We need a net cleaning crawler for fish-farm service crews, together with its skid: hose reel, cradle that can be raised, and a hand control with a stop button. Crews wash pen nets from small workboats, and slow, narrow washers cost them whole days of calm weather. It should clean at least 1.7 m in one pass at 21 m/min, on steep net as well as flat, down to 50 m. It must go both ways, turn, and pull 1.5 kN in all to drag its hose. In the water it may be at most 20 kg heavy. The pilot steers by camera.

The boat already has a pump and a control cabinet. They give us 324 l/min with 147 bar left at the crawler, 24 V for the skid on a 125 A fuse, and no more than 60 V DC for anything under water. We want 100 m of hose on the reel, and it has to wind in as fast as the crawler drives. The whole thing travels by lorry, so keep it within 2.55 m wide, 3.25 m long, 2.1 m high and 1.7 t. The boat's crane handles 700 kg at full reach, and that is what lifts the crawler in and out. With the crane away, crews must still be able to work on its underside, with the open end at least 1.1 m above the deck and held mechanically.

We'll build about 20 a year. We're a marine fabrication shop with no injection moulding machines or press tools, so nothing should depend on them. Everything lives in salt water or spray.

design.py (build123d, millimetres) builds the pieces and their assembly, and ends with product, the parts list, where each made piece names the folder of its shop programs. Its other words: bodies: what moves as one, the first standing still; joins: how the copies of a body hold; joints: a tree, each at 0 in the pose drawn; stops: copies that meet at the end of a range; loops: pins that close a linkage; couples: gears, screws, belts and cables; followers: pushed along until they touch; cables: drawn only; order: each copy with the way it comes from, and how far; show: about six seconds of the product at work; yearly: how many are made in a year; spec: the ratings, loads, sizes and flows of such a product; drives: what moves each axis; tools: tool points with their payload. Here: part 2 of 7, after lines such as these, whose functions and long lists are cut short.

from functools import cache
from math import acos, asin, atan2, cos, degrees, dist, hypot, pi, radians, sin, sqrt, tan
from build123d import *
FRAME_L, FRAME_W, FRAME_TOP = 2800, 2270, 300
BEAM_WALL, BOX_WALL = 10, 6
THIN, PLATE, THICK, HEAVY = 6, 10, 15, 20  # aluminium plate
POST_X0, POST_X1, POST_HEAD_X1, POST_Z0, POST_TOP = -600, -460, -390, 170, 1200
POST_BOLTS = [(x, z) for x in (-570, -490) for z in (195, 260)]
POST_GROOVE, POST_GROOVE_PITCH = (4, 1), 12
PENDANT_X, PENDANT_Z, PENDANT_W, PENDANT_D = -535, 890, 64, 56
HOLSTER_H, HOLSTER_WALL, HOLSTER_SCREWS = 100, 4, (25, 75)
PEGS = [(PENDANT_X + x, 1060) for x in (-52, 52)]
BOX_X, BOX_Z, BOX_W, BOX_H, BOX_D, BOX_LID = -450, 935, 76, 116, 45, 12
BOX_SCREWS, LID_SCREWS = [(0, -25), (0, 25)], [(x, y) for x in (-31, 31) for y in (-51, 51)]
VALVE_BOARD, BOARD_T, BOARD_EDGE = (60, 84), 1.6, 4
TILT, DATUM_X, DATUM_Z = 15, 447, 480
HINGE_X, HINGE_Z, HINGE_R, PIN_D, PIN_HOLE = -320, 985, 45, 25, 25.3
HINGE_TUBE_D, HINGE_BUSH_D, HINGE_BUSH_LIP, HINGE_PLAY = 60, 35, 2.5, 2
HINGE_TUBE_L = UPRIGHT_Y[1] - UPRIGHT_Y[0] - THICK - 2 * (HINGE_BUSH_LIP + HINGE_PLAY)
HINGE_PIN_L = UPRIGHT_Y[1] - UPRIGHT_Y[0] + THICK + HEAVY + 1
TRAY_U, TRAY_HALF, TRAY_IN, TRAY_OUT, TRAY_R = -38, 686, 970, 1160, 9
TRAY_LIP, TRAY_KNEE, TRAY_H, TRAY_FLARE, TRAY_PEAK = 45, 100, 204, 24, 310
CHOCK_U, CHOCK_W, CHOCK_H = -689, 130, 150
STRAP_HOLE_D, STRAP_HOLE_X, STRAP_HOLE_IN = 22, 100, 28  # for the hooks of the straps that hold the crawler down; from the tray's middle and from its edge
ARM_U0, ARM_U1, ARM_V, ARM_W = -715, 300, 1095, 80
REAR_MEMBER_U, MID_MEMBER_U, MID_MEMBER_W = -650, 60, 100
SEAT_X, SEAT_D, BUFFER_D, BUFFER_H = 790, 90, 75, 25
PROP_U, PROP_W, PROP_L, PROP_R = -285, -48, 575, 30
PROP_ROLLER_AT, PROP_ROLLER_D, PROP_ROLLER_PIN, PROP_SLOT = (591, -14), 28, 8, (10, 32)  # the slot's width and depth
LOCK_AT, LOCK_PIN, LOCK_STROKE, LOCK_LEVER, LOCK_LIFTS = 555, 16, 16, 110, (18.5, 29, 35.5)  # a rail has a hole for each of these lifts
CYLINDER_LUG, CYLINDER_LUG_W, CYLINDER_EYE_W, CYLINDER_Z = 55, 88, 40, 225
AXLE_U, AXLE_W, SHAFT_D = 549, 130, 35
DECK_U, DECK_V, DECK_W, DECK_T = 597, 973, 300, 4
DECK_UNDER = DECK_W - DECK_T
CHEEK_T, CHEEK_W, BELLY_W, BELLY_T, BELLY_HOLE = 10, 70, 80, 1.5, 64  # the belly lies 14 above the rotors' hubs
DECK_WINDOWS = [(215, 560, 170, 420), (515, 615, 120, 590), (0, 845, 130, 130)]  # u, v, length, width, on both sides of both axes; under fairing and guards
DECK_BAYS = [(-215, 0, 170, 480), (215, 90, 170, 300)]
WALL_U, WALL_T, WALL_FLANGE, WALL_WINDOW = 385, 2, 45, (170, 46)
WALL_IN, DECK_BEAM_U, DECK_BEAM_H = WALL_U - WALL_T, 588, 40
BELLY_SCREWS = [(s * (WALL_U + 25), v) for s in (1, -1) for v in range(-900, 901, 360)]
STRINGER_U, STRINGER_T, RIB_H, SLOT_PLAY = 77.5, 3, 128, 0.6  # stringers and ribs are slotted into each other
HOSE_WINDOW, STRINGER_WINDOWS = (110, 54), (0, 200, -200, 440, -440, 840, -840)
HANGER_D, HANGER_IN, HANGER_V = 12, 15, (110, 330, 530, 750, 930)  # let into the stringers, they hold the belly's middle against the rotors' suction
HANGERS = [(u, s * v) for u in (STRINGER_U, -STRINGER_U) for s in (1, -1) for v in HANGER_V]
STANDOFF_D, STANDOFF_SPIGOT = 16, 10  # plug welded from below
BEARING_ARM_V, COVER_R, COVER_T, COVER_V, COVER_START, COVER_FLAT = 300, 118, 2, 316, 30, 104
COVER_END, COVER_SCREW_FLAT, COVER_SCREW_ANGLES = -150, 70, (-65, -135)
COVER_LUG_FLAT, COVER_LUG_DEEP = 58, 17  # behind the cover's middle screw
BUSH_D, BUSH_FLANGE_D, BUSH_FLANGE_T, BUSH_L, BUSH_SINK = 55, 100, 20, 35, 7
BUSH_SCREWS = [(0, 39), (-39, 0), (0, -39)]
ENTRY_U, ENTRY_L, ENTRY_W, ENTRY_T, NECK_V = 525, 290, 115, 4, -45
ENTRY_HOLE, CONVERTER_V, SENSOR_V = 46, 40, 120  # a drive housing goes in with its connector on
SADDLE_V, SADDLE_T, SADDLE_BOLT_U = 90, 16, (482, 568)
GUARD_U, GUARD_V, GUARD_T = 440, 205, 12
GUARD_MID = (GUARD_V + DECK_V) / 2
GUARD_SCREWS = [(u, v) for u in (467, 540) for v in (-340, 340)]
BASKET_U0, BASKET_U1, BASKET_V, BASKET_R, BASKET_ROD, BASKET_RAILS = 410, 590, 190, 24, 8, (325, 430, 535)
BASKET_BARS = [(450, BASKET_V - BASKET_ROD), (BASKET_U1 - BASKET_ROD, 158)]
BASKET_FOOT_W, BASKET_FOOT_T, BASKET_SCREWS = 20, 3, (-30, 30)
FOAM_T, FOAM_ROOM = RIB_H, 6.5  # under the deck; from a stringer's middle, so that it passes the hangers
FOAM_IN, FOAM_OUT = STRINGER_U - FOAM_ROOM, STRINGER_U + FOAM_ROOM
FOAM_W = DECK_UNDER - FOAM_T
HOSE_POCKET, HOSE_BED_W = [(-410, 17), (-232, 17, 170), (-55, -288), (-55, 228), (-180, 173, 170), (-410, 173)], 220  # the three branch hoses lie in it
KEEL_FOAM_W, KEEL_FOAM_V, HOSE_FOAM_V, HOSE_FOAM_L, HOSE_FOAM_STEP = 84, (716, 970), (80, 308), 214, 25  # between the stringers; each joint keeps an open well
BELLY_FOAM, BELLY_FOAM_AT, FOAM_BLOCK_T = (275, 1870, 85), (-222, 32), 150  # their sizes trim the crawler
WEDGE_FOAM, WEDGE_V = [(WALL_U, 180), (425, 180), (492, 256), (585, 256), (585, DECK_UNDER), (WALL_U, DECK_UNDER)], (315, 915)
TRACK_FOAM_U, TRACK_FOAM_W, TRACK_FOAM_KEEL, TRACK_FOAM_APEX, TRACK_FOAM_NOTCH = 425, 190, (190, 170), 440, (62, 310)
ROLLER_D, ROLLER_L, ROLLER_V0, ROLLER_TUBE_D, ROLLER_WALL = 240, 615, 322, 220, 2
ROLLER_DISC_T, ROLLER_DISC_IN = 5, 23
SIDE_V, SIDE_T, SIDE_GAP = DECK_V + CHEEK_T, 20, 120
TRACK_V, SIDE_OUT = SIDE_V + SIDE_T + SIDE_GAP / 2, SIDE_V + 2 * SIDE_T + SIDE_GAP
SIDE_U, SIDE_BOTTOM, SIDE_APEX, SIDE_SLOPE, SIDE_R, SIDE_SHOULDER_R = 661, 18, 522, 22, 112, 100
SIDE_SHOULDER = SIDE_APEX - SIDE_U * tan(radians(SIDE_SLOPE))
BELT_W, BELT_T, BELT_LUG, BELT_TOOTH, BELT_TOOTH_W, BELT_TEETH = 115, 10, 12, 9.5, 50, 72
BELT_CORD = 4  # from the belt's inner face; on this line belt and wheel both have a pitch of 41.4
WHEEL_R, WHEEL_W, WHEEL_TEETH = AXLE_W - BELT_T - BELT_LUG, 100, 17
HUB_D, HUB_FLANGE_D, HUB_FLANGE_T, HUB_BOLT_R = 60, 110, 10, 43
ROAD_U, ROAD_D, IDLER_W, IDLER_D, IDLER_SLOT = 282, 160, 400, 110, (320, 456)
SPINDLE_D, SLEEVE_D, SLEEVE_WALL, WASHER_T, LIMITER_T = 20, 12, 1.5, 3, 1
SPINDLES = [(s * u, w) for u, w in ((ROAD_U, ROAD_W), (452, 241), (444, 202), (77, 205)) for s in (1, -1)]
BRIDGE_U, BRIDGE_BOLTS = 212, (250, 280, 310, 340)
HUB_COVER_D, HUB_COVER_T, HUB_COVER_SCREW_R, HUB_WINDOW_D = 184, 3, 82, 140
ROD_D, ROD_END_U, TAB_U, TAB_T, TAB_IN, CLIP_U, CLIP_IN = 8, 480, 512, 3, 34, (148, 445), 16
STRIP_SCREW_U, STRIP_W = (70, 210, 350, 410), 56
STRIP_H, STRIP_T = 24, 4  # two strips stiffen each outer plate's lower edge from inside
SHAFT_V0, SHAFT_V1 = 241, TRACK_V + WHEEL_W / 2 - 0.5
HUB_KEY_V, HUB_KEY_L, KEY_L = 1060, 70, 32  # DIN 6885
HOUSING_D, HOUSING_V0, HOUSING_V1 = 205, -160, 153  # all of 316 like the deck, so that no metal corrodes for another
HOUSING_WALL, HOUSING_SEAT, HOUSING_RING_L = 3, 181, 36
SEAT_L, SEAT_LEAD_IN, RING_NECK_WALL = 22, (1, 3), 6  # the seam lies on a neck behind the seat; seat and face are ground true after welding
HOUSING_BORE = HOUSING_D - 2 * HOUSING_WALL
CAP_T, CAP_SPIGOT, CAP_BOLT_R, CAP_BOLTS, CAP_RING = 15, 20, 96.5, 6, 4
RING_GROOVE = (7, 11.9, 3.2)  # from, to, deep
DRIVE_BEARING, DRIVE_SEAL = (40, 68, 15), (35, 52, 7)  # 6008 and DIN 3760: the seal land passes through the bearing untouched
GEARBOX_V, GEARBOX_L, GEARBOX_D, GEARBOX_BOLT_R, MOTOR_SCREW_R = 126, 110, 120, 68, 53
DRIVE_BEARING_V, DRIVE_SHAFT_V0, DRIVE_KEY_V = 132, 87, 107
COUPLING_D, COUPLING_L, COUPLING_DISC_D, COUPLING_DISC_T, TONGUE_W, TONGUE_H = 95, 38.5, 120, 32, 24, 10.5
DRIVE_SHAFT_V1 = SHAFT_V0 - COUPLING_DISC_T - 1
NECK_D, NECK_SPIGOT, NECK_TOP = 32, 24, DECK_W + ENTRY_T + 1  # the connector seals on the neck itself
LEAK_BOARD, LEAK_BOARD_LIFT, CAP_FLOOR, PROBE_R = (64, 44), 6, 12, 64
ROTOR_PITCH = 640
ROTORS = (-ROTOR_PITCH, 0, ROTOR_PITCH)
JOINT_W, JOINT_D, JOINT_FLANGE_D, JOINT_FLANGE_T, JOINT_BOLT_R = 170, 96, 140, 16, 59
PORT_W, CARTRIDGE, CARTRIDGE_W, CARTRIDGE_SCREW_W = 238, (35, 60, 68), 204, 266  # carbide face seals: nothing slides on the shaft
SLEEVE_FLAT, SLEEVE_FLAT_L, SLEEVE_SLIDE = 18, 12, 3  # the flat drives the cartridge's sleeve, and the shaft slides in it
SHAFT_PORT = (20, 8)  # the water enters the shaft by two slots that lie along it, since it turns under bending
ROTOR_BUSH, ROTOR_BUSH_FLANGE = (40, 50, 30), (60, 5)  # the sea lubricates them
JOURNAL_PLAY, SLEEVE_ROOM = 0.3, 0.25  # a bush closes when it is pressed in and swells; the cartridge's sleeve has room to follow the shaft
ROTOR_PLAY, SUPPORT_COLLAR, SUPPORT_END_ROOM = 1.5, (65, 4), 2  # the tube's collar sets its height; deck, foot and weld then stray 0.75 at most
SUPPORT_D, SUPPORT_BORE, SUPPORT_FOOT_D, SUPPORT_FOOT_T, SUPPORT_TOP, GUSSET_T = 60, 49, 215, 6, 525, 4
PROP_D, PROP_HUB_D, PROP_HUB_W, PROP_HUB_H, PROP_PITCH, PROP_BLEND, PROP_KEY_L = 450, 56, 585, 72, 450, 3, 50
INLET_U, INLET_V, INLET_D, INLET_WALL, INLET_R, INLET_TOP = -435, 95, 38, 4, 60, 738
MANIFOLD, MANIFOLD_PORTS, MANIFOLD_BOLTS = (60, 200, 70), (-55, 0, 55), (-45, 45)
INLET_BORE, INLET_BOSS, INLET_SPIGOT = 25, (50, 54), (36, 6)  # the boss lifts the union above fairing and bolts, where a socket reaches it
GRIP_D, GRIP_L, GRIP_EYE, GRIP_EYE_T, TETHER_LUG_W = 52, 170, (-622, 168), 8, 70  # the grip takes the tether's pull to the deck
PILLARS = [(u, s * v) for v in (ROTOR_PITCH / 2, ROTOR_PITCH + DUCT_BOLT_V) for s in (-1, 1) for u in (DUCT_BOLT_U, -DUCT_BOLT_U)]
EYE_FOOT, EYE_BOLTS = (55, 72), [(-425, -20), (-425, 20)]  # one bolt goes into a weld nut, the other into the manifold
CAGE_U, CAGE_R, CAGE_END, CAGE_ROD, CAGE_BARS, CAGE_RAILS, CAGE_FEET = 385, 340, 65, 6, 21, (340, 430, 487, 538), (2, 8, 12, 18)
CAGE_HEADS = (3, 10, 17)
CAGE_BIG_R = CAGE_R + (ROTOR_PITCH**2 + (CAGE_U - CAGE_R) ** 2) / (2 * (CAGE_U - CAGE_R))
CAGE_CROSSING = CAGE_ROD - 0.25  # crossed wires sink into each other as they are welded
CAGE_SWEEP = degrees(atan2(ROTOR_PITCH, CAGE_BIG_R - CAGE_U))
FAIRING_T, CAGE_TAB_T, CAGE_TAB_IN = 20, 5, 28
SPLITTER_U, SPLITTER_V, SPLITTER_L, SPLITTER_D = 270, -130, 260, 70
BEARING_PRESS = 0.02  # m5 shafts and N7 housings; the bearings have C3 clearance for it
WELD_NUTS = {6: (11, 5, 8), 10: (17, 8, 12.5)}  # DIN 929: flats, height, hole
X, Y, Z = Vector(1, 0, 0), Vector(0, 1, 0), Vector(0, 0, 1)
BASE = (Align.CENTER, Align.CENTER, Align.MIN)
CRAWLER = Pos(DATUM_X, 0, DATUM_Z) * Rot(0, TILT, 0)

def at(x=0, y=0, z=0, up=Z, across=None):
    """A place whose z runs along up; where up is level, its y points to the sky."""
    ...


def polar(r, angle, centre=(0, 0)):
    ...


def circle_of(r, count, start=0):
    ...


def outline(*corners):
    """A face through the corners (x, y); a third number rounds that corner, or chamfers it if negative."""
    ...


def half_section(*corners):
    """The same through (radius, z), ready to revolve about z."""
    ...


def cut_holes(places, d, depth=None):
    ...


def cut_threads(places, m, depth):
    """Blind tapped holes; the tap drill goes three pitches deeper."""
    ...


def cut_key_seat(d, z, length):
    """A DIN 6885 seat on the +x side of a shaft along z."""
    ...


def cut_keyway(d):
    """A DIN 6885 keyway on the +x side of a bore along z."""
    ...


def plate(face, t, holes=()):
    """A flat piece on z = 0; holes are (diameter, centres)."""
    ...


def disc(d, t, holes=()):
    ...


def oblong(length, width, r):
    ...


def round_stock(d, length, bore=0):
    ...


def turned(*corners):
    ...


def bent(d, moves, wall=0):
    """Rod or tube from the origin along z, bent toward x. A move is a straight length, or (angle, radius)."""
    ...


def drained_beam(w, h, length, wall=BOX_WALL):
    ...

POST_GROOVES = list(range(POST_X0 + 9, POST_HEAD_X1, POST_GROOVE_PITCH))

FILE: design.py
def make_pendant_post():
    """Its face is fluted from end to end."""
    shape = outline((POST_X0, POST_Z0, 6), (POST_X1, POST_Z0, 6), (POST_X1, 600, 100), (POST_HEAD_X1, 820, 100), (POST_HEAD_X1, POST_TOP, 4), (POST_X0, POST_TOP, 4))
    with BuildPart() as part:
        add(plate(shape, THICK, [(11, POST_BOLTS), (6, [(PENDANT_X, PENDANT_Z + z) for z in HOLSTER_SCREWS]), (4, [(BOX_X + x, BOX_Z + y) for x, y in BOX_SCREWS]), (10, PEGS)]))
        with Locations(*[(x, POST_TOP / 2, THICK) for x in POST_GROOVES]):
            Box(POST_GROOVE[0], 2 * POST_TOP, 2 * POST_GROOVE[1], mode=Mode.SUBTRACT)
    return part.part


def holster_corners():
    inner, outer, front = PENDANT_W / 2 + 0.5, PENDANT_W / 2 + 0.5 + HOLSTER_WALL, -PENDANT_D - 1 - HOLSTER_WALL - 4
    side = [(outer, 0), (outer, front - HOLSTER_WALL), (15, front - HOLSTER_WALL), (15, front), (inner, front), (inner, -HOLSTER_WALL)]
    return side + [(-x, y) for x, y in side[::-1]]


def make_holster():
    with BuildPart() as part:
        extrude(outline(*holster_corners()), amount=HOLSTER_H)
        cut_holes([at(0, -HOLSTER_WALL, z, -Y) for z in HOLSTER_SCREWS], 6.6, HOLSTER_WALL + 1)
    return part.part


def board_holes(size):
    return [(x * (size[0] / 2 - BOARD_EDGE), y * (size[1] / 2 - BOARD_EDGE)) for x in (-1, 1) for y in (-1, 1)]


def make_valve_board():
    return plate(oblong(*VALVE_BOARD, 2), BOARD_T, [(3.2, board_holes(VALVE_BOARD))])


# ================================================================ cradle: welded aluminium
HINGE_U, _, HINGE_W = (CRAWLER.inverse() * Pos(HINGE_X, 0, HINGE_Z)).position
TRAY_FLOOR = TRAY_OUT - TRAY_IN - 2 * TRAY_R


def tray_end(w):
    """Half the tray's length at height w: both end plates lean out by the tilt."""
    return TRAY_HALF + (w + THIN) * tan(radians(TILT))


def tray_legs():
    """From the floor outward, and from the floor inward: bend angle, straight length, half length at its end."""
    knee = TRAY_R * tan(radians(TRAY_FLARE / 2))
    wall = (90, TRAY_KNEE - knee - TRAY_R, tray_end(TRAY_KNEE - knee))
    flare = (-TRAY_FLARE, (TRAY_H - TRAY_KNEE) / cos(radians(TRAY_FLARE)) - knee - 2, tray_end(TRAY_H - 4))
    return [wall, flare], [(90, TRAY_LIP - TRAY_R, TRAY_HALF)]


def make_tray():
    """Folded sheet; the floor's underside is z = 0, and +y is the outside."""
    with BuildPart() as part:
        Box(2 * TRAY_HALF, TRAY_FLOOR, THIN, align=BASE)
        for turn, legs in zip((0, 180), tray_legs()):
            edge, half = Rot(0, 0, turn) * Pos(0, TRAY_FLOOR / 2, 0), TRAY_HALF
            for angle, length, half_end in legs:
                centre = THIN + TRAY_R if angle > 0 else -TRAY_R
                end_face = edge * Pos(0, 0, THIN / 2) * (Plane.XZ * Face.make_rect(2 * half, THIN))
                revolve(end_face, Axis((0, 0, centre), X if angle > 0 else -X).located(edge), abs(angle))
                edge = edge * Pos(0, 0, centre) * Rot(angle, 0, 0) * Pos(0, 0, -centre)
                extrude(edge * outline((-half, 0), (half, 0), (half_end, length), (-half_end, length)), amount=THIN, dir=Plane(edge).z_dir)
                edge, half = edge * Pos(0, length, 0), half_end
            if turn == 0:  # the outer wall
                cut_holes([edge * Pos(s * STRAP_HOLE_X, -STRAP_HOLE_IN, THIN) for s in (1, -1)], STRAP_HOLE_D, 2 * THIN)
    return part.part


def end_plate(*top):
    """Across v, and along the lean from the floor's underside."""
    rise = lambda w: (w + THIN) / cos(radians(TILT))
    outer = TRAY_OUT + THIN
    corners = [(TRAY_IN - THIN, -THIN, TRAY_R + THIN), (outer, -THIN, TRAY_R + THIN), (outer, TRAY_KNEE, TRAY_R), (outer + (TRAY_H - TRAY_KNEE) * tan(radians(TRAY_FLARE)), TRAY_H, 3), *top]
    return plate(outline(*[(v, rise(w), r) for v, w, r in corners]), THIN, [(18, [(TRAY_IN + 45, rise(TRAY_H - 35))])])


def make_tray_stop():
    return end_plate((TRAY_IN + 25, TRAY_H, 8), (TRAY_IN - THIN, TRAY_H - 40, 8))


def make_tray_head():
    return end_plate((ARM_V, TRAY_PEAK + 8, 10), (TRAY_IN - THIN, TRAY_H, 10))


def make_tray_chock():
    """It stands across the tray behind the belt"""
    return plate(outline((-CHOCK_W / 2, 0), (CHOCK_W / 2, 0), (CHOCK_W / 2, CHOCK_H, 20), (-CHOCK_W / 2, CHOCK_H, 20)), PLATE)


def make_chock_rib():
    """In u and w, between the chock and the tray's head"""
    back, top = CHOCK_U - PLATE, CHOCK_H - 10
    return plate(outline((back, 0), (back, top), (TRAY_U - tray_end(top), top), (TRAY_U - tray_end(0), 0)), THIN)


def arm_corners():
    half = ARM_W / 2
    return [(-half, 0), (-half, -ARM_W), (THIN - half, -ARM_W), (THIN - half, -THIN), (half - THIN, -THIN), (half - THIN, -ARM_W), (half, -ARM_W), (half, 0)]


def make_cradle_arm():
    """A channel along z with its back on y = 0; the prop swings inside it."""
    with BuildPart() as part:
        extrude(outline(*arm_corners()), amount=ARM_U1 - ARM_U0)
        cut_holes([at(ARM_W / 2, PROP_W + THIN, PROP_U - ARM_U0, X)], 17)
    return part.part


MEMBER_L = 2 * ARM_V - ARM_W


def make_rear_member():
    return drained_beam(ARM_W, ARM_W, MEMBER_L)


def make_mid_member():
    return drained_beam(MID_MEMBER_W, MID_MEMBER_W, MEMBER_L, BEAM_WALL)


def make_hinge_lug():
    """In u and w: from the hinge tube down the back of the tray, and round under the rear member."""
    back = lambda w: TRAY_U - tray_end(w) - THIN / cos(radians(TILT))
    member, under, eye = REAR_MEMBER_U - ARM_W / 2, -THIN - ARM_W, (HINGE_U, HINGE_W)
    shape = outline((member, -THIN - 2), (back(-THIN - 2), -THIN - 2), (back(230), 230, 60), (*polar(HINGE_R * sqrt(2), 45 + TILT, eye), HINGE_R), (*polar(HINGE_R * sqrt(2), 135 + TILT, eye), HINGE_R),
                    (member - 125, under - 45, 70), (member + ARM_W, under - 45, 25), (member + ARM_W, under), (member, under))
    return plate(shape, THICK, [(HINGE_TUBE_D + 0.4, [eye])])


def make_hinge_tube():
    bore, outer = HINGE_BUSH_D / 2, HINGE_TUBE_D / 2
    return turned((bore, 0, -1), (outer, 0, -1), (outer, HINGE_TUBE_L, -1), (bore, HINGE_TUBE_L, -1), (bore, HINGE_TUBE_L - 42), (bore - 2.5, HINGE_TUBE_L - 42), (bore - 2.5, 42), (bore, 42))


def make_hinge_bush():
    bore, seat = PIN_D / 2 + 0.1, HINGE_BUSH_D / 2 + 0.04
    return turned((bore, -HINGE_BUSH_LIP, -0.5), (26, -HINGE_BUSH_LIP), (26, 0), (seat, 0), (seat, 40, -1), (bore, 40, -0.5))


def tapped_bar(d, length, m, depth):
    with BuildPart() as part:
        revolve(half_section((0, 0), (d / 2, 0, -1), (d / 2, length, -1), (0, length)), Axis.Z)
        cut_threads([at(z=length), at(up=-Z)], m, depth)
    return part.part


CYLINDER_PIN_L = CYLINDER_EYE_W + 2 + 2 * THICK + 1


def make_hinge_pin():
    return tapped_bar(PIN_D, HINGE_PIN_L, 12, 22)


def make_cylinder_pin():
    return tapped_bar(PIN_D, CYLINDER_PIN_L, 12, 22)


SEAT_H = DATUM_Z - (SEAT_X - DATUM_X) * tan(radians(TILT)) - THIN / cos(radians(TILT)) - FRAME_TOP - BUFFER_H


def make_buffer_seat():
    with BuildPart() as part:
        Cylinder(SEAT_D / 2, 2 * SEAT_H, align=BASE)
        split(bisect_by=Plane((0, 0, SEAT_H), z_dir=(sin(radians(TILT)), 0, cos(radians(TILT)))), keep=Keep.BOTTOM)
        cut_threads([at(up=-Z)], 12, 26)
    return part.part


def make_prop():
    with BuildPart() as part:
        with BuildSketch():
            with Locations((PROP_L / 2, 0)):
                SlotCenterToCenter(PROP_L, 2 * PROP_R)
        extrude(amount=HEAVY)
        cut_holes([(0, 0, HEAVY)], 24.3)
        cut_holes([(LOCK_AT, 0, HEAVY)], 24)  # M24 x 2 for the spring bolt
        cut_holes([(*PROP_ROLLER_AT, HEAVY)], PROP_ROLLER_PIN)
        with BuildSketch(Plane((PROP_L + PROP_R, -PROP_R, HEAVY / 2), x_dir=X, z_dir=Y)):
            SlotCenterToCenter(2 * PROP_R, PROP_SLOT[0])
        extrude(amount=PROP_SLOT[1], mode=Mode.SUBTRACT)
    return part.part


def make_prop_roller():
    """It rolls with a friction of 0.07, and the steepest prop would stick only at 0.26."""
    bore, r, half = PROP_ROLLER_PIN / 2 + 0.05, PROP_ROLLER_D / 2, PROP_SLOT[0] / 2 - 0.3
    return turned((bore, -half), (r, -half, -0.5), (r, half, -0.5), (bore, half))


PROP_SLEEVE_L = (ARM_W - 2 * THIN) / 2


def make_prop_sleeve():
    """Two meet in the prop's eye and keep it in the middle of the arm."""
    shoulder = PROP_SLEEVE_L - HEAVY / 2 - 0.3
    return turned((8.25, 0), (18, 0, -1), (18, shoulder), (12, shoulder), (12, PROP_SLEEVE_L, -1), (8.25, PROP_SLEEVE_L))


# ================================================================ crawler chassis: welded 316
def both_ends(points):
    return [(s * u, s * v) for s in (1, -1) for u, v in points]


def cage_place(k, out=0):
    """Where the k-th bar of the front guard stands on its rails, and the way that faces out."""
    big, small = CAGE_BIG_R * radians(CAGE_SWEEP), CAGE_R * radians(CAGE_END - CAGE_SWEEP)
    run = (2 * k / (CAGE_BARS - 1) - 1) * (big + small - 6)
    side = 1 if run > 0 else -1
    if abs(run) <= big:
        angle = degrees(run / CAGE_BIG_R)
        return (*polar(CAGE_BIG_R + out, angle, (CAGE_U - CAGE_BIG_R, 0)), angle)
    angle = side * (CAGE_SWEEP + degrees((abs(run) - big) / CAGE_R))
    return (*polar(CAGE_R + out, angle, (0, side * ROTOR_PITCH)), angle)


CAGE_SCREWS = both_ends([cage_place(k, CAGE_CROSSING - CAGE_TAB_IN)[:2] for k in CAGE_FEET])
CAGE_TOP_SCREWS = both_ends([cage_place(k, CAGE_CROSSING - CAGE_TAB_IN)[:2] for k in CAGE_HEADS])
SADDLE_BOLTS = [(u, v) for v in (-SADDLE_V, SADDLE_V) for u in SADDLE_BOLT_U]
JOINT_BOLTS = circle_of(JOINT_BOLT_R, 4, 45)
SPLITTER_SCREWS = [(SPLITTER_U + s * (SPLITTER_D / 2 + 12), SPLITTER_V) for s in (-1, 1)]


def basket_foot_place(s):
    """Under the two bars on that side."""
    (u0, v0), (u1, v1) = BASKET_BARS
    return Pos((u0 + u1) / 2, s * (v0 + v1) / 2, DECK_W) * Rot(0, 0, s * degrees(atan2(v1 - v0, u1 - u0)))


def make_deck():
    guard_screws = [(u, s * GUARD_MID + v) for s in (1, -1) for u, v in GUARD_SCREWS]
    basket_screws = [tuple((basket_foot_place(s) * Pos(x, 0)).position)[:2] for s in (1, -1) for x in BASKET_SCREWS]
    with BuildSketch() as deck:
        RectangleRounded(2 * DECK_U, 2 * DECK_V, 3)
        for u, v, length, width in DECK_WINDOWS:
            with GridLocations(2 * u, 2 * v, 2 if u else 1, 2):
                RectangleRounded(length, width, 30, mode=Mode.SUBTRACT)
        for u, v, length, width in DECK_BAYS:
            with Locations((u, v)):
                RectangleRounded(length, width, 30, mode=Mode.SUBTRACT)
    return plate(deck.sketch, DECK_T, [
        (SUPPORT_D + 0.5, [(0, v) for v in ROTORS]),
        (9, [(x, v + y) for v in ROTORS for x, y in JOINT_BOLTS]),
        (11, PILLARS + both_ends(SADDLE_BOLTS) + [(INLET_U, INLET_V + v) for v in MANIFOLD_BOLTS] + EYE_BOLTS[1:]),
        (WELD_NUTS[10][2], EYE_BOLTS[:1]),
        (ENTRY_HOLE, both_ends([(AXLE_U, NECK_V)]) + [(-ENTRY_U, -v) for v in (CONVERTER_V, SENSOR_V)]),
        (INLET_BOSS[0] + 14, [(INLET_U, INLET_V)]),
        (STANDOFF_SPIGOT, CAGE_SCREWS + SPLITTER_SCREWS),
        (6.6, both_ends(guard_screws + basket_screws))])


def make_standoff():
    """It stands on the deck at z = 0, and keeps a screw from crushing the fairing."""
    r, spigot = STANDOFF_D / 2, STANDOFF_SPIGOT / 2 - 0.05
    with BuildPart() as part:
        revolve(half_section((0, -DECK_T), (spigot, -DECK_T, -1), (spigot, 0), (r, 0), (r, FAIRING_T, -0.5), (0, FAIRING_T)), Axis.Z)
        cut_threads([at(z=FAIRING_T)], 6, 14)
    return part.part


def make_deck_beam():
    """Under the deck's edge between two bearing arms; it takes the drive's torque."""
    return plate(oblong(2 * BEARING_ARM_V, DECK_BEAM_H, 2), DECK_T)


def cut_bush_seat(s, t):
    """The roller's shaft comes in through the slot, and its bush then fills the bore."""
    cut_holes([(s * AXLE_U, AXLE_W, t)], BUSH_D + 0.3)
    with Locations((s * (AXLE_U + 100), AXLE_W, 0)):
        Box(200, SHAFT_D + 2, 4 * t, mode=Mode.SUBTRACT)
    cut_holes([(s * (AXLE_U + x), AXLE_W + y, t) for x, y in BUSH_SCREWS], 6)


def make_cheek():
    side = [(AXLE_U + 70, CHEEK_W, 30), (AXLE_U + 70, AXLE_W + 55, 15), (AXLE_U - 60, DECK_W, 15), (BRIDGE_U + 70, DECK_W, 10), (BRIDGE_U + 25, BRIDGE_BOLTS[-1] + 18, 10), (BRIDGE_U - 25, BRIDGE_BOLTS[-1] + 18, 10), (BRIDGE_U - 70, DECK_W, 10)]
    with BuildPart() as part:
        extrude(outline(*side, *[(-u, *rest) for u, *rest in side[::-1]]), amount=CHEEK_T)
        with BuildSketch() as windows:
            with Locations((0, 170)):
                RectangleRounded(330, 150, 30)
            with Locations((-305, 170), (305, 170)):
                RectangleRounded(110, 150, 30)
        extrude(windows.sketch, amount=CHEEK_T, mode=Mode.SUBTRACT)
        for s in (1, -1):
            cut_bush_seat(s, CHEEK_T)
        cut_holes([(s * BRIDGE_U, w, CHEEK_T) for s in (1, -1) for w in BRIDGE_BOLTS], 8)
    return part.part


def cover_point(flat, out=0):
    """A point on the flat that runs from the cover's curve up to the deck."""
    return polar(flat, COVER_START + 90, polar(COVER_R + out, COVER_START, (AXLE_U, AXLE_W)))


def cover_screws(out=0):
    return [(*cover_point(COVER_SCREW_FLAT, out), COVER_START)] + [(*polar(COVER_R + out, angle, (AXLE_U, AXLE_W)), angle) for angle in COVER_SCREW_ANGLES]


def make_bearing_arm():
    axle, top, step = (AXLE_U, AXLE_W), cover_point(COVER_FLAT + 6), BELLY_W + 10
    with BuildPart() as part:
        with BuildSketch():
            with BuildLine():
                Polyline(polar(COVER_R, COVER_START, axle), top, (top[0], DECK_UNDER), (WALL_U, DECK_UNDER), (WALL_U, step), (WALL_U + WALL_FLANGE, step), polar(COVER_R, COVER_END - 2, axle))
                ThreePointArc(*[polar(COVER_R, angle, axle) for angle in (COVER_END - 2, -40, COVER_START)])
            make_face()
        extrude(amount=CHEEK_T, dir=Z)
        cut_holes([(WALL_U + 65, 215, CHEEK_T)], 80)
        cut_bush_seat(1, CHEEK_T)
        cut_threads([at(u, w, CHEEK_T / 2, Vector(*polar(1, angle)), Z) for u, w, angle in cover_screws()], 5, 12)
    return part.part


def make_cover_lug():
    """In u and w, on the deck beam's face."""
    beam, low = DECK_BEAM_U + DECK_T, DECK_UNDER - DECK_BEAM_H
    u, w, angle = cover_screws()[0]
    with BuildPart() as part:
        extrude(outline((beam, low), cover_point(COVER_LUG_FLAT, -COVER_LUG_DEEP), cover_point(COVER_LUG_FLAT), cover_point(COVER_FLAT), (beam, cover_point(COVER_FLAT)[1])), amount=CHEEK_T, dir=Z)
        cut_threads([at(u, w, CHEEK_T / 2, Vector(*polar(1, angle)), Z)], 5, 12)
    return part.part


WALL_H = DECK_UNDER - BELLY_W - BELLY_T
WALL_PORT_Z = PORT_W + 20 - BELLY_W - BELLY_T


def make_cross_wall():
    """Folded; the belly's flange lies on z = 0 and the web's back on x = 0."""
    section = outline((0, 0, 2 * WALL_T + 1), (0, WALL_H), (-WALL_T, WALL_H), (-WALL_T, WALL_T, WALL_T + 1), (-WALL_FLANGE, WALL_T), (-WALL_FLANGE, 0))
    with BuildPart() as part:
        extrude(Plane.XZ * section, amount=DECK_V, both=True)
        cut_holes([(WALL_IN - u, v, WALL_T) for u, v in BELLY_SCREWS if u > 0], WELD_NUTS[6][2], WALL_T + 1)
        with BuildSketch(Plane.YZ) as window:  # for the branch hoses
            with Locations((INLET_V, WALL_PORT_Z)):
                SlotOverall(*WALL_WINDOW)
        extrude(window.sketch, amount=-WALL_T, mode=Mode.SUBTRACT)
    return part.part


def make_rib():
    with BuildSketch() as rib:
        add(outline((-WALL_IN, FOAM_W, 4), (WALL_IN, FOAM_W, 4), (WALL_IN, DECK_UNDER, 4), (-WALL_IN, DECK_UNDER, 4)))
        with Locations((0, PORT_W)):  # for a branch hose
            SlotOverall(*HOSE_WINDOW, mode=Mode.SUBTRACT)
        with Locations(*[(s * 275, DECK_UNDER - RIB_H / 2) for s in (-1, 1)]):
            SlotOverall(170, 74, mode=Mode.SUBTRACT)
        with Locations(*[(s * STRINGER_U, DECK_UNDER) for s in (-1, 1)]):
            Rectangle(STRINGER_T + SLOT_PLAY, RIB_H, mode=Mode.SUBTRACT)
    return plate(rib.sketch, DECK_T)


def make_stringer():
    """In v and w; the branch hoses pass through the rear one's three middle windows."""
    with BuildSketch() as stringer:
        with Locations((0, DECK_UNDER - RIB_H / 2)):
            RectangleRounded(2 * DECK_V, RIB_H, 4)
        with Locations(*[(v, PORT_W) for v in STRINGER_WINDOWS]):
            SlotOverall(*HOSE_WINDOW, mode=Mode.SUBTRACT)
        with Locations(*[(s * (BEARING_ARM_V + DECK_T / 2), FOAM_W) for s in (-1, 1)]):
            Rectangle(DECK_T + SLOT_PLAY, RIB_H, mode=Mode.SUBTRACT)
        with Locations(*[(s * v, FOAM_W) for s in (-1, 1) for v in HANGER_V]):
            Rectangle(HANGER_D + 0.1, 2 * HANGER_IN, mode=Mode.SUBTRACT)
    return plate(stringer.sketch, STRINGER_T)


HANGER_L = FOAM_W + HANGER_IN - BELLY_W - BELLY_T


def make_belly_hanger():
    """Its end at z = 0 is welded into a notch in a stringer's edge."""
    with BuildPart() as part:
        revolve(half_section((0, 0), (HANGER_D / 2, 0, -0.5), (HANGER_D / 2, HANGER_L, -0.5), (0, HANGER_L)), Axis.Z)
        cut_threads([at(z=HANGER_L)], 6, 12)
    return part.part


def make_belly():
    return plate(oblong(2 * (WALL_IN + WALL_FLANGE), 2 * DECK_V - 2, 6), BELLY_T, [(BELLY_HOLE, [(0, v) for v in ROTORS]), (8, BELLY_SCREWS + HANGERS)])


def make_tether_lug():
    """Under the deck's rear edge, against the deck beam; the grip's bolt is at the origin."""
    root, half = -GRIP_EYE[0] - DECK_BEAM_U - DECK_T, TETHER_LUG_W / 2
    return plate(outline((root, -half), (root, half), (-20, 20, 16), (-20, -20, 16)), PLATE, [(12, [(0, 0)])])


def make_belly_foam():
    return plate(Face.make_rect(*BELLY_FOAM[:2]), BELLY_FOAM[2])


MIDDLE_BAY = [(FOAM_OUT, 2 - BEARING_ARM_V), (WALL_IN, 2 - BEARING_ARM_V), (WALL_IN, BEARING_ARM_V - 2), (FOAM_OUT, BEARING_ARM_V - 2)]


def make_foam_block():
    """In the middle bay, ahead of the stringers."""
    return plate(outline(*MIDDLE_BAY), FOAM_BLOCK_T)


def make_bay_foam():
    """It fills an outer bay between a stringer and a cross wall, with room for the pillars' bolts."""
    near, far = BEARING_ARM_V + DECK_T + 2 - ROTOR_PITCH, DECK_V - 3 - ROTOR_PITCH
    bolts = [(u, v - ROTOR_PITCH) for u, v in PILLARS if u > 0 and v > 0]
    return plate(outline((FOAM_OUT, near), (WALL_IN, near), (WALL_IN, far), (FOAM_OUT, far)), FOAM_T, [(36, bolts)])


def make_corner_foam():
    """In the middle bay, behind the stringers; it stands up in both corners beside the hoses."""
    with BuildPart() as part:
        extrude(Rot(0, 0, 180) * outline(*MIDDLE_BAY), amount=FOAM_T)
        extrude(Pos(0, 0, HOSE_BED_W - FOAM_W) * outline(*HOSE_POCKET), amount=FOAM_T, mode=Mode.SUBTRACT)
    return part.part


KEEL_FOAM = [(-FOAM_IN, KEEL_FOAM_W), (FOAM_IN, KEEL_FOAM_W), (FOAM_IN, DECK_UNDER), (-FOAM_IN, DECK_UNDER)]
HOSE_FOAM = [*KEEL_FOAM[:3], (HOSE_FOAM_STEP, DECK_UNDER), (HOSE_FOAM_STEP, HOSE_BED_W), (-FOAM_IN, HOSE_BED_W)]


def make_keel_foam():
    """In u and w, between an outer rotary joint and its cheek."""
    return plate(outline(*KEEL_FOAM), KEEL_FOAM_V[1] - KEEL_FOAM_V[0])


def make_hose_foam():
    """In u and w, on each side of a rib; a branch hose lies on its step."""
    return plate(outline(*HOSE_FOAM), HOSE_FOAM_L)


def make_wedge_foam():
    """In u and w, between the deck and a roller."""
    return plate(outline(*WEDGE_FOAM), WEDGE_V[1] - WEDGE_V[0])


def make_track_foam():
    """It fills the track's apex, with notches for the idler and the bridge blocks, and hangs on the two middle spindles."""
    (keel_u, keel_w), (notch_u, notch_w), floor = TRACK_FOAM_KEEL, TRACK_FOAM_NOTCH, BRIDGE_BOLTS[0] - 24
    top = lambda u: (u, TRACK_FOAM_APEX - u * tan(radians(SIDE_SLOPE)))
    side = [(keel_u, keel_w), (keel_u + 20, TRACK_FOAM_W, 20), (TRACK_FOAM_U, TRACK_FOAM_W), top(TRACK_FOAM_U), top(BRIDGE_U + 17), (BRIDGE_U + 17, floor, 11), (BRIDGE_U - 17, floor, 11),
            top(BRIDGE_U - 17), top(notch_u), (notch_u, notch_w, 50)]
    return plate(outline(*side, *[(-u, *rest) for u, *rest in side[::-1]]), SIDE_GAP, [(SPINDLE_D + 1, SPINDLES[-2:])])


def cover_holes(out=0):
    """Three into each bearing arm, and one into the lug between them."""
    rows = [(s * (BEARING_ARM_V + CHEEK_T / 2), cover_screws(out)) for s in (-1, 1)] + [(0, cover_screws(out)[:1])]
    return [at(u, w, v, Vector(*polar(1, angle)), Z) for v, screws in rows for u, w, angle in screws]


def make_drive_cover():
    """In u and w, across z."""
    axle, end = (AXLE_U, AXLE_W), COVER_END
    with BuildPart() as part:
        with BuildSketch():
            with BuildLine():
                for out in (0, COVER_T):
                    Line(cover_point(COVER_FLAT, out), cover_point(0, out))
                    ThreePointArc(*[polar(COVER_R + out, angle, axle) for angle in (COVER_START, -30, end)])
                Line(cover_point(COVER_FLAT), cover_point(COVER_FLAT, COVER_T))
                Line(polar(COVER_R, end, axle), polar(COVER_R + COVER_T, end, axle))
            make_face()
        extrude(amount=COVER_V, both=True)
        cut_holes(cover_holes(), 5.5, 2 * COVER_T)
    return part.part


def entry_plate(*holes):
    return plate(oblong(ENTRY_W, ENTRY_L, 8), ENTRY_T, [(11, [(u - ENTRY_U, v) for u, v in SADDLE_BOLTS]), (ENTRY_HOLE, [(AXLE_U - ENTRY_U, NECK_V)]), *holes])


def make_entry_plate():
    return entry_plate()


def make_rear_entry_plate():
    return entry_plate((20.5, [(0, CONVERTER_V)]), (14.5, [(0, SENSOR_V)]))


def guard_corners():
    edge = DECK_U + 0.3
    return [(GUARD_U, 0), (edge, 0), (edge, -17, 2), (edge + 26, -17, 12), (edge + 26, GUARD_T, 14), (GUARD_U, GUARD_T, 4)]

def make_roller_guard():
    """A profile along z that hooks over the deck's edge."""
    with BuildPart() as part:
        extrude(outline(*guard_corners()), amount=(DECK_V - GUARD_V) / 2, both=True)
        cut_holes([at(u, GUARD_T, v, Y) for u, v in GUARD_SCREWS], 8.5)
    return part.part


BASKET_MOVES = [BASKET_U1 - BASKET_U0 - BASKET_R, (90, BASKET_R), 2 * (BASKET_V - BASKET_R), (90, BASKET_R), BASKET_U1 - BASKET_U0 - BASKET_R]
SIDE_RAIL_MOVES = BASKET_MOVES[:2] + [18]  # the rear basket is open for the hose


def make_basket_rail():
    return bent(BASKET_ROD, BASKET_MOVES)


def make_side_rail():
    return bent(BASKET_ROD, SIDE_RAIL_MOVES)


def make_basket_foot():
    return plate(SlotCenterToCenter(dist(*BASKET_BARS), BASKET_FOOT_W).face(), BASKET_FOOT_T, [(6.6, [(x, 0) for x in BASKET_SCREWS])])


def make_basket_bar():
    return round_stock(BASKET_ROD, BASKET_RAILS[-1] + BASKET_ROD / 2 - DECK_W - BASKET_FOOT_T)


# ================================================================ rollers and tracks
COUPLING_KEY_V = SHAFT_V0 + COUPLING_L / 2


def make_roller_shaft():
    """Bright bar; z is v."""
    with BuildPart() as part:
        revolve(half_section((0, SHAFT_V0), (SHAFT_D / 2, SHAFT_V0, -1), (SHAFT_D / 2, SHAFT_V1, -1), (0, SHAFT_V1)), Axis.Z)
        cut_key_seat(SHAFT_D, COUPLING_KEY_V, KEY_L)
        cut_key_seat(SHAFT_D, HUB_KEY_V, HUB_KEY_L)
        cut_threads([at(z=SHAFT_V1)], 12, 22)
    return part.part


def make_roller_tube():
    return round_stock(ROLLER_TUBE_D, ROLLER_L, ROLLER_TUBE_D - 2 * ROLLER_WALL)


def make_roller_disc():
    """Welded tight all round, so that the roller floats."""
    return disc(ROLLER_TUBE_D - 2 * ROLLER_WALL - 0.4, ROLLER_DISC_T, [(SHAFT_D + 0.3, [(0, 0)])])


def make_roller_facing():
    return round_stock(ROLLER_D, ROLLER_L, ROLLER_TUBE_D)


def make_axle_bush():
    bore = SHAFT_D / 2 + 0.15
    with BuildPart() as part:
        revolve(half_section((bore, -BUSH_L, -1), (BUSH_D / 2, -BUSH_L, -1), (BUSH_D / 2, 0), (BUSH_FLANGE_D / 2, 0, -0.5), (BUSH_FLANGE_D / 2, BUSH_FLANGE_T, -1), (bore, BUSH_FLANGE_T, -1)), Axis.Z)
        with Locations(*[(x, y, BUSH_FLANGE_T) for x, y in BUSH_SCREWS]):
            CounterBoreHole(4.25, 6.5, BUSH_SINK)
    return part.part


HUB_L = (SIDE_GAP + WHEEL_W) / 2 - 0.5


def make_wheel_hub():
    """z = 0 is its outer face, flush with the wheel's."""
    with BuildPart() as part:
        revolve(half_section((SHAFT_D / 2 + 0.02, -HUB_L, -1), (HUB_D / 2 - 0.05, -HUB_L, -1), (HUB_D / 2 - 0.05, -HUB_FLANGE_T), (HUB_FLANGE_D / 2, -HUB_FLANGE_T, -0.5), (HUB_FLANGE_D / 2, 0, -1), (SHAFT_D / 2 + 0.02, 0, -0.5)), Axis.Z)
        cut_keyway(SHAFT_D)
        cut_holes(circle_of(HUB_BOLT_R, 4, 45), 9)
    return part.part


BELT_PITCH = 2 * pi * (WHEEL_R + BELT_CORD) / WHEEL_TEETH
POCKET_START = 360 / WHEEL_TEETH * (-AXLE_U / BELT_PITCH % 1)  # in step with a belt that has a tooth half way between the axles
POCKETS = circle_of(WHEEL_R, WHEEL_TEETH, POCKET_START)


def make_belt_wheel():
    recess = HUB_FLANGE_D / 2 + 0.5
    with BuildPart() as part:
        revolve(half_section((HUB_D / 2, -WHEEL_W, -1), (WHEEL_R, -WHEEL_W, -2), (WHEEL_R, 0, -2), (recess, 0, -1), (recess, -HUB_FLANGE_T), (HUB_D / 2, -HUB_FLANGE_T, -1)), Axis.Z)
        cut_holes(POCKETS, 2 * BELT_TOOTH + 3)
        cut_threads([(x, y, -HUB_FLANGE_T) for x, y in circle_of(HUB_BOLT_R, 4, 45)], 8, 24)
    return part.part


def free_wheel(d, room):
    """It runs on the belt's smooth edges, and the teeth pass in its groove."""
    bore, half, groove = SPINDLE_D / 2 + 0.15, room / 2 - 0.5, BELT_TOOTH_W / 2 + 2
    side = [(bore, half), (20, half, -1), (20, WHEEL_W / 2), (d / 2, WHEEL_W / 2, -2), (d / 2, groove), (d / 2 - BELT_TOOTH - 1.5, groove)]
    return turned(*side, *[(r, -z, *rest) for r, z, *rest in side[::-1]])


def make_road_wheel():
    return free_wheel(ROAD_D, SIDE_GAP)


IDLER_SPINDLE_L = SIDE_GAP - 2 * WASHER_T  # each side plate is gripped between two serrated washers


def make_idler():
    return free_wheel(IDLER_D, IDLER_SPINDLE_L)


def make_idler_spindle():
    return tapped_bar(SPINDLE_D, IDLER_SPINDLE_L, 8, 20)


def make_spindle():
    return tapped_bar(SPINDLE_D, SIDE_GAP, 8, 20)


BRIDGE_W = (BRIDGE_BOLTS[0] + BRIDGE_BOLTS[-1]) / 2


def make_bridge_block():
    with BuildPart() as part:
        Box(30, BRIDGE_BOLTS[-1] - BRIDGE_BOLTS[0] + 24, SIDE_GAP, align=BASE)
        cut_holes([(0, w - BRIDGE_W, SIDE_GAP) for w in BRIDGE_BOLTS], SLEEVE_D + 0.5)
    return part.part


def make_bridge_sleeve():
    return round_stock(SLEEVE_D, SIDE_OUT - SIDE_V, SLEEVE_D - 2 * SLEEVE_WALL)


def side_edge(u, inward=0):
    """A point inside the side plate's sloping edge, square to it."""
    x, y = polar(inward, -90 - SIDE_SLOPE, (abs(u), SIDE_APEX - abs(u) * tan(radians(SIDE_SLOPE))))
    return (x if u > 0 else -x), y


TAB_SCREWS = [side_edge(s * TAB_U, TAB_IN) for s in (1, -1)]
CLIP_SCREWS = [(s * u, SIDE_BOTTOM + CLIP_IN) for u in CLIP_U for s in (1, -1)]
HUB_COVER_SCREWS = [(s * AXLE_U + x, AXLE_W + y) for s in (1, -1) for x, y in circle_of(HUB_COVER_SCREW_R, 4)]
STRIP_SCREWS = [(s * u, STRIP_W) for s in (1, -1) for u in STRIP_SCREW_U]
SIDE_EDGE_R = 4


def side_plate(window):
    side = [(SIDE_U, SIDE_BOTTOM, SIDE_R), (SIDE_U, SIDE_SHOULDER, SIDE_SHOULDER_R)]
    with BuildPart() as part:
        extrude(outline(*side, (0, SIDE_APEX, 45), *[(-u, w, r) for u, w, r in side[::-1]]), amount=SIDE_T)
        fillet(part.edges().group_by(Axis.Z)[-1], SIDE_EDGE_R)
        cut_holes([(s * AXLE_U, AXLE_W, SIDE_T) for s in (1, -1)], window)
        cut_holes([(s * BRIDGE_U, w, SIDE_T) for s in (1, -1) for w in BRIDGE_BOLTS], SLEEVE_D + 0.5)
        with BuildSketch() as slot:
            with Locations((0, sum(IDLER_SLOT) / 2)):
                SlotCenterToCenter(IDLER_SLOT[1] - IDLER_SLOT[0], 9, rotation=90)
        extrude(slot.sketch, amount=SIDE_T, mode=Mode.SUBTRACT)
    return part.part


def make_inner_plate():
    """The face z = 20 lies against the chassis."""
    with BuildPart() as part:
        add(side_plate(BUSH_FLANGE_D + 0.6))
        with Locations(*[(u, w, SIDE_T) for u, w in SPINDLES]):
            CounterSinkHole(4.5, 9, counter_sink_angle=90)
    return part.part


def make_outer_plate():
    with BuildPart() as part:
        add(side_plate(HUB_WINDOW_D))
        for d, centres in ((SLEEVE_D + 0.5, SPINDLES), (6, TAB_SCREWS + CLIP_SCREWS), (5, HUB_COVER_SCREWS), (6.5, STRIP_SCREWS)):
            cut_holes([(u, w, SIDE_T) for u, w in centres], d)
    return part.part


def make_edge_strip():
    first, last = STRIP_SCREW_U[0], STRIP_SCREW_U[-1]
    return plate(Pos((first + last) / 2, 0) * oblong(last - first + STRIP_H, STRIP_H, 4), STRIP_T, [(5, [(u, 0) for u in STRIP_SCREW_U])])


def make_hub_cover():
    return disc(HUB_COVER_D, HUB_COVER_T, [(5.5, circle_of(HUB_COVER_SCREW_R, 4))])


def rod_moves():
    """Along the side plate's rim, from one tab round the bottom to the other."""
    turn = 90 - SIDE_SLOPE
    tangent = SIDE_SHOULDER_R * tan(radians(turn / 2))
    half = [(SIDE_U - ROD_END_U) / cos(radians(SIDE_SLOPE)) - tangent, (turn, SIDE_SHOULDER_R + ROD_D / 2), SIDE_SHOULDER - tangent - SIDE_BOTTOM - SIDE_R, (90, SIDE_R + ROD_D / 2)]
    return half + [2 * (SIDE_U - SIDE_R)] + half[::-1]


def make_rim_rod():
    return bent(ROD_D, rod_moves())


def rod_holder(width, inward):
    """Its screw is at the origin, and the rod lies along its edge on +y."""
    top = inward + ROD_D
    return plate(outline((-width / 2, -14, 5), (width / 2, -14, 5), (width / 2, top, 3), (-width / 2, top, 3)), TAB_T, [(6.6, [(0, 0)])])


def make_rod_tab():
    return rod_holder(56, TAB_IN)


def make_rod_clip():
    return rod_holder(26, CLIP_IN)


# ================================================================ drive housings; z is v
CAP_HOLES = circle_of(CAP_BOLT_R, CAP_BOLTS)


HOUSING_TUBE_L = HOUSING_V1 - HOUSING_V0 - 2 * HOUSING_RING_L


def make_housing_tube():
    with BuildPart() as part:
        with Locations((0, 0, HOUSING_V0 + HOUSING_RING_L)):
            add(round_stock(HOUSING_D, HOUSING_TUBE_L, HOUSING_BORE))
        cut_holes([at(0, HOUSING_D / 2, NECK_V, Y)], NECK_SPIGOT, 20)
    return part.part


def ring_section(stock=0):
    """Face and seat keep so much stock until the housing is welded."""
    seat, outer, spigot, end = HOUSING_SEAT / 2, HOUSING_D / 2, HOUSING_BORE / 2 - 0.1, HOUSING_RING_L + 5
    (wide, long), neck = SEAT_LEAD_IN, outer - RING_NECK_WALL
    lead_in = [(seat - stock, long + stock * long / wide), (seat + wide + stock * wide / long, -stock)]
    return [*lead_in, (outer, -stock, -0.5 - stock), (outer, HOUSING_RING_L), (spigot, HOUSING_RING_L), (spigot, end, -1), (neck, end), (neck, SEAT_L + neck - seat), (seat - stock, SEAT_L - stock)]


def make_housing_ring():
    """A cap lies on z = 0 and seals in its bore; its spigot stands in the tube."""
    with BuildPart() as part:
        revolve(half_section(*ring_section()), Axis.Z)
        cut_threads([at(x, y, 0, -Z) for x, y in CAP_HOLES], 6, 14)
    return part.part


def make_saddle():
    u0, u1 = SADDLE_BOLT_U[0] - 16, SADDLE_BOLT_U[1] + 16
    with BuildPart() as part:
        extrude(outline((u0, AXLE_W + 74, 2), (u1, AXLE_W + 74), (u1, DECK_UNDER, 2), (u0, DECK_UNDER, 2)), amount=SADDLE_T)
        cut_holes([(AXLE_U, AXLE_W, SADDLE_T)], HOUSING_D)
        cut_threads([at(u, DECK_UNDER, SADDLE_T / 2, Y) for u in SADDLE_BOLT_U], 10, 20)
    return part.part


NECK_H = NECK_TOP - AXLE_W - HOUSING_D / 2


def make_neck():
    with BuildPart() as part:
        revolve(half_section((7, -5), (NECK_SPIGOT / 2 - 0.1, -5, -1), (NECK_SPIGOT / 2 - 0.1, 0), (NECK_D / 2, 0), (NECK_D / 2, NECK_H, -1), (7, NECK_H)), Axis.Z)
        cut_threads([at(z=NECK_H)], 20, 23)
    return part.part


def cap_rim():
    """From the cap's outer face over the flange to the end of its spigot; z = 0 lies on the housing's end."""
    spigot = HOUSING_SEAT / 2 - 0.1
    start, end, deep = RING_GROOVE
    return [(HOUSING_D / 2, CAP_T, -1), (HOUSING_D / 2, 0, -0.5), (spigot, 0), (spigot, -start), (spigot - deep, -start), (spigot - deep, -end), (spigot, -end), (spigot, -CAP_SPIGOT, -1)]


def make_bearing_cap():
    inner, shoulder, seals = GEARBOX_V - HOUSING_V1, DRIVE_BEARING_V + DRIVE_BEARING[2] - HOUSING_V1, CAP_T - 2 * DRIVE_SEAL[2] - 1
    seat = DRIVE_BEARING[1] / 2 + 0.01  # H7: the outer ring slides in, and the gearbox's pilot holds it
    with BuildPart() as part:
        revolve(half_section((DRIVE_SEAL[1] / 2, CAP_T, -1), *cap_rim(), (78, -CAP_SPIGOT), (78, inner, -1), (seat, inner, -1), (seat, shoulder), (28, shoulder), (28, shoulder + 2), (22, shoulder + 2), (22, seals), (DRIVE_SEAL[1] / 2, seals)), Axis.Z)
        cut_holes([(x, y, CAP_T) for x, y in CAP_HOLES], 6.6, CAP_T + 0.1)
        cut_threads([at(x, y, inner, -Z) for x, y in circle_of(GEARBOX_BOLT_R, 4, 45)], 8, 16)
    return part.part


def make_end_cap():
    floor = CAP_T - CAP_FLOOR
    with BuildPart() as part:
        revolve(half_section((0, CAP_T), *cap_rim(), (80, -CAP_SPIGOT, -1), (80, floor), (0, floor)), Axis.Z)
        cut_holes([(x, y, CAP_T) for x, y in CAP_HOLES], 6.6, CAP_T + 0.1)
        cut_threads([at(x, y, floor, -Z) for x, y in board_holes(LEAK_BOARD) + [(0, -PROBE_R)]], 3, 6)
    return part.part


DRIVE_HUB_KEY_V, DRIVE_STEP_V = DRIVE_SHAFT_V1 - COUPLING_L / 2, DRIVE_BEARING_V + DRIVE_BEARING[2] + 1


def make_drive_shaft():
    collar, seat, step, land = DRIVE_BEARING_V - 5, (DRIVE_BEARING[0] + BEARING_PRESS) / 2, DRIVE_STEP_V, SHAFT_D / 2
    with BuildPart() as part:
        revolve(half_section((0, DRIVE_SHAFT_V0), (12.49, DRIVE_SHAFT_V0, -1), (12.49, collar), (23.5, collar, -0.5), (23.5, DRIVE_BEARING_V, -0.5), (seat, DRIVE_BEARING_V), (seat, step, -1), (land, step),
                             (land, DRIVE_SHAFT_V1, -1), (0, DRIVE_SHAFT_V1)), Axis.Z)
        cut_key_seat(25, DRIVE_KEY_V, KEY_L)
        cut_key_seat(SHAFT_D, DRIVE_HUB_KEY_V, KEY_L)
    return part.part


def make_coupling_hub():
    """Half of an Oldham coupling; the tongue stands on z = 0, along y."""
    with BuildPart() as part:
        revolve(half_section((SHAFT_D / 2 + 0.02, -COUPLING_L, -1), (COUPLING_D / 2, -COUPLING_L, -1), (COUPLING_D / 2, TONGUE_H, -1), (SHAFT_D / 2 + 0.02, TONGUE_H)), Axis.Z)
        with Locations(*[(s * (TONGUE_W + COUPLING_D) / 2, 0, 0) for s in (1, -1)]):
            Box(COUPLING_D, COUPLING_D, TONGUE_H, align=BASE, mode=Mode.SUBTRACT)
        cut_keyway(SHAFT_D)
        cut_holes([at(-COUPLING_D / 2, 0, -COUPLING_L / 2, -X)], 8, COUPLING_D / 2)
    return part.part


def make_coupling_disc():
    half, deep, wide = COUPLING_DISC_T / 2, TONGUE_H + 0.5, TONGUE_W + 0.2
    with BuildPart() as part:
        revolve(half_section((SHAFT_D / 2 + 0.5, -half), (COUPLING_DISC_D / 2, -half, -1), (COUPLING_DISC_D / 2, half, -1), (SHAFT_D / 2 + 0.5, half)), Axis.Z)
        with Locations((0, 0, half - deep / 2)):
            Box(COUPLING_DISC_D + 2, wide, deep, mode=Mode.SUBTRACT)
        with Locations((0, 0, deep / 2 - half)):
            Box(wide, COUPLING_DISC_D + 2, deep, mode=Mode.SUBTRACT)
    return part.part


def make_leak_board():
    return plate(oblong(*LEAK_BOARD, 2), BOARD_T, [(3.2, board_holes(LEAK_BOARD))])


# ================================================================ wash rotors; z is w
ROTOR_THREAD_W = PROP_HUB_W + PROP_HUB_H - 2
ROTOR_TOP, JOURNAL_D, JOURNAL_W = ROTOR_THREAD_W + 34, ROTOR_BUSH[0] - JOURNAL_PLAY, SUPPORT_TOP - ROTOR_BUSH[2] - 2
CARTRIDGE_TOP, ROTOR_BORE_TOP = CARTRIDGE_W + CARTRIDGE[2], PORT_W + SHAFT_PORT[0] / 2 + 3
ROTOR_SHOULDER_W, ROTOR_STEP_W = JOINT_W - ROTOR_BUSH_FLANGE[1] - ROTOR_PLAY, CARTRIDGE_W + SLEEVE_FLAT_L - SLEEVE_SLIDE
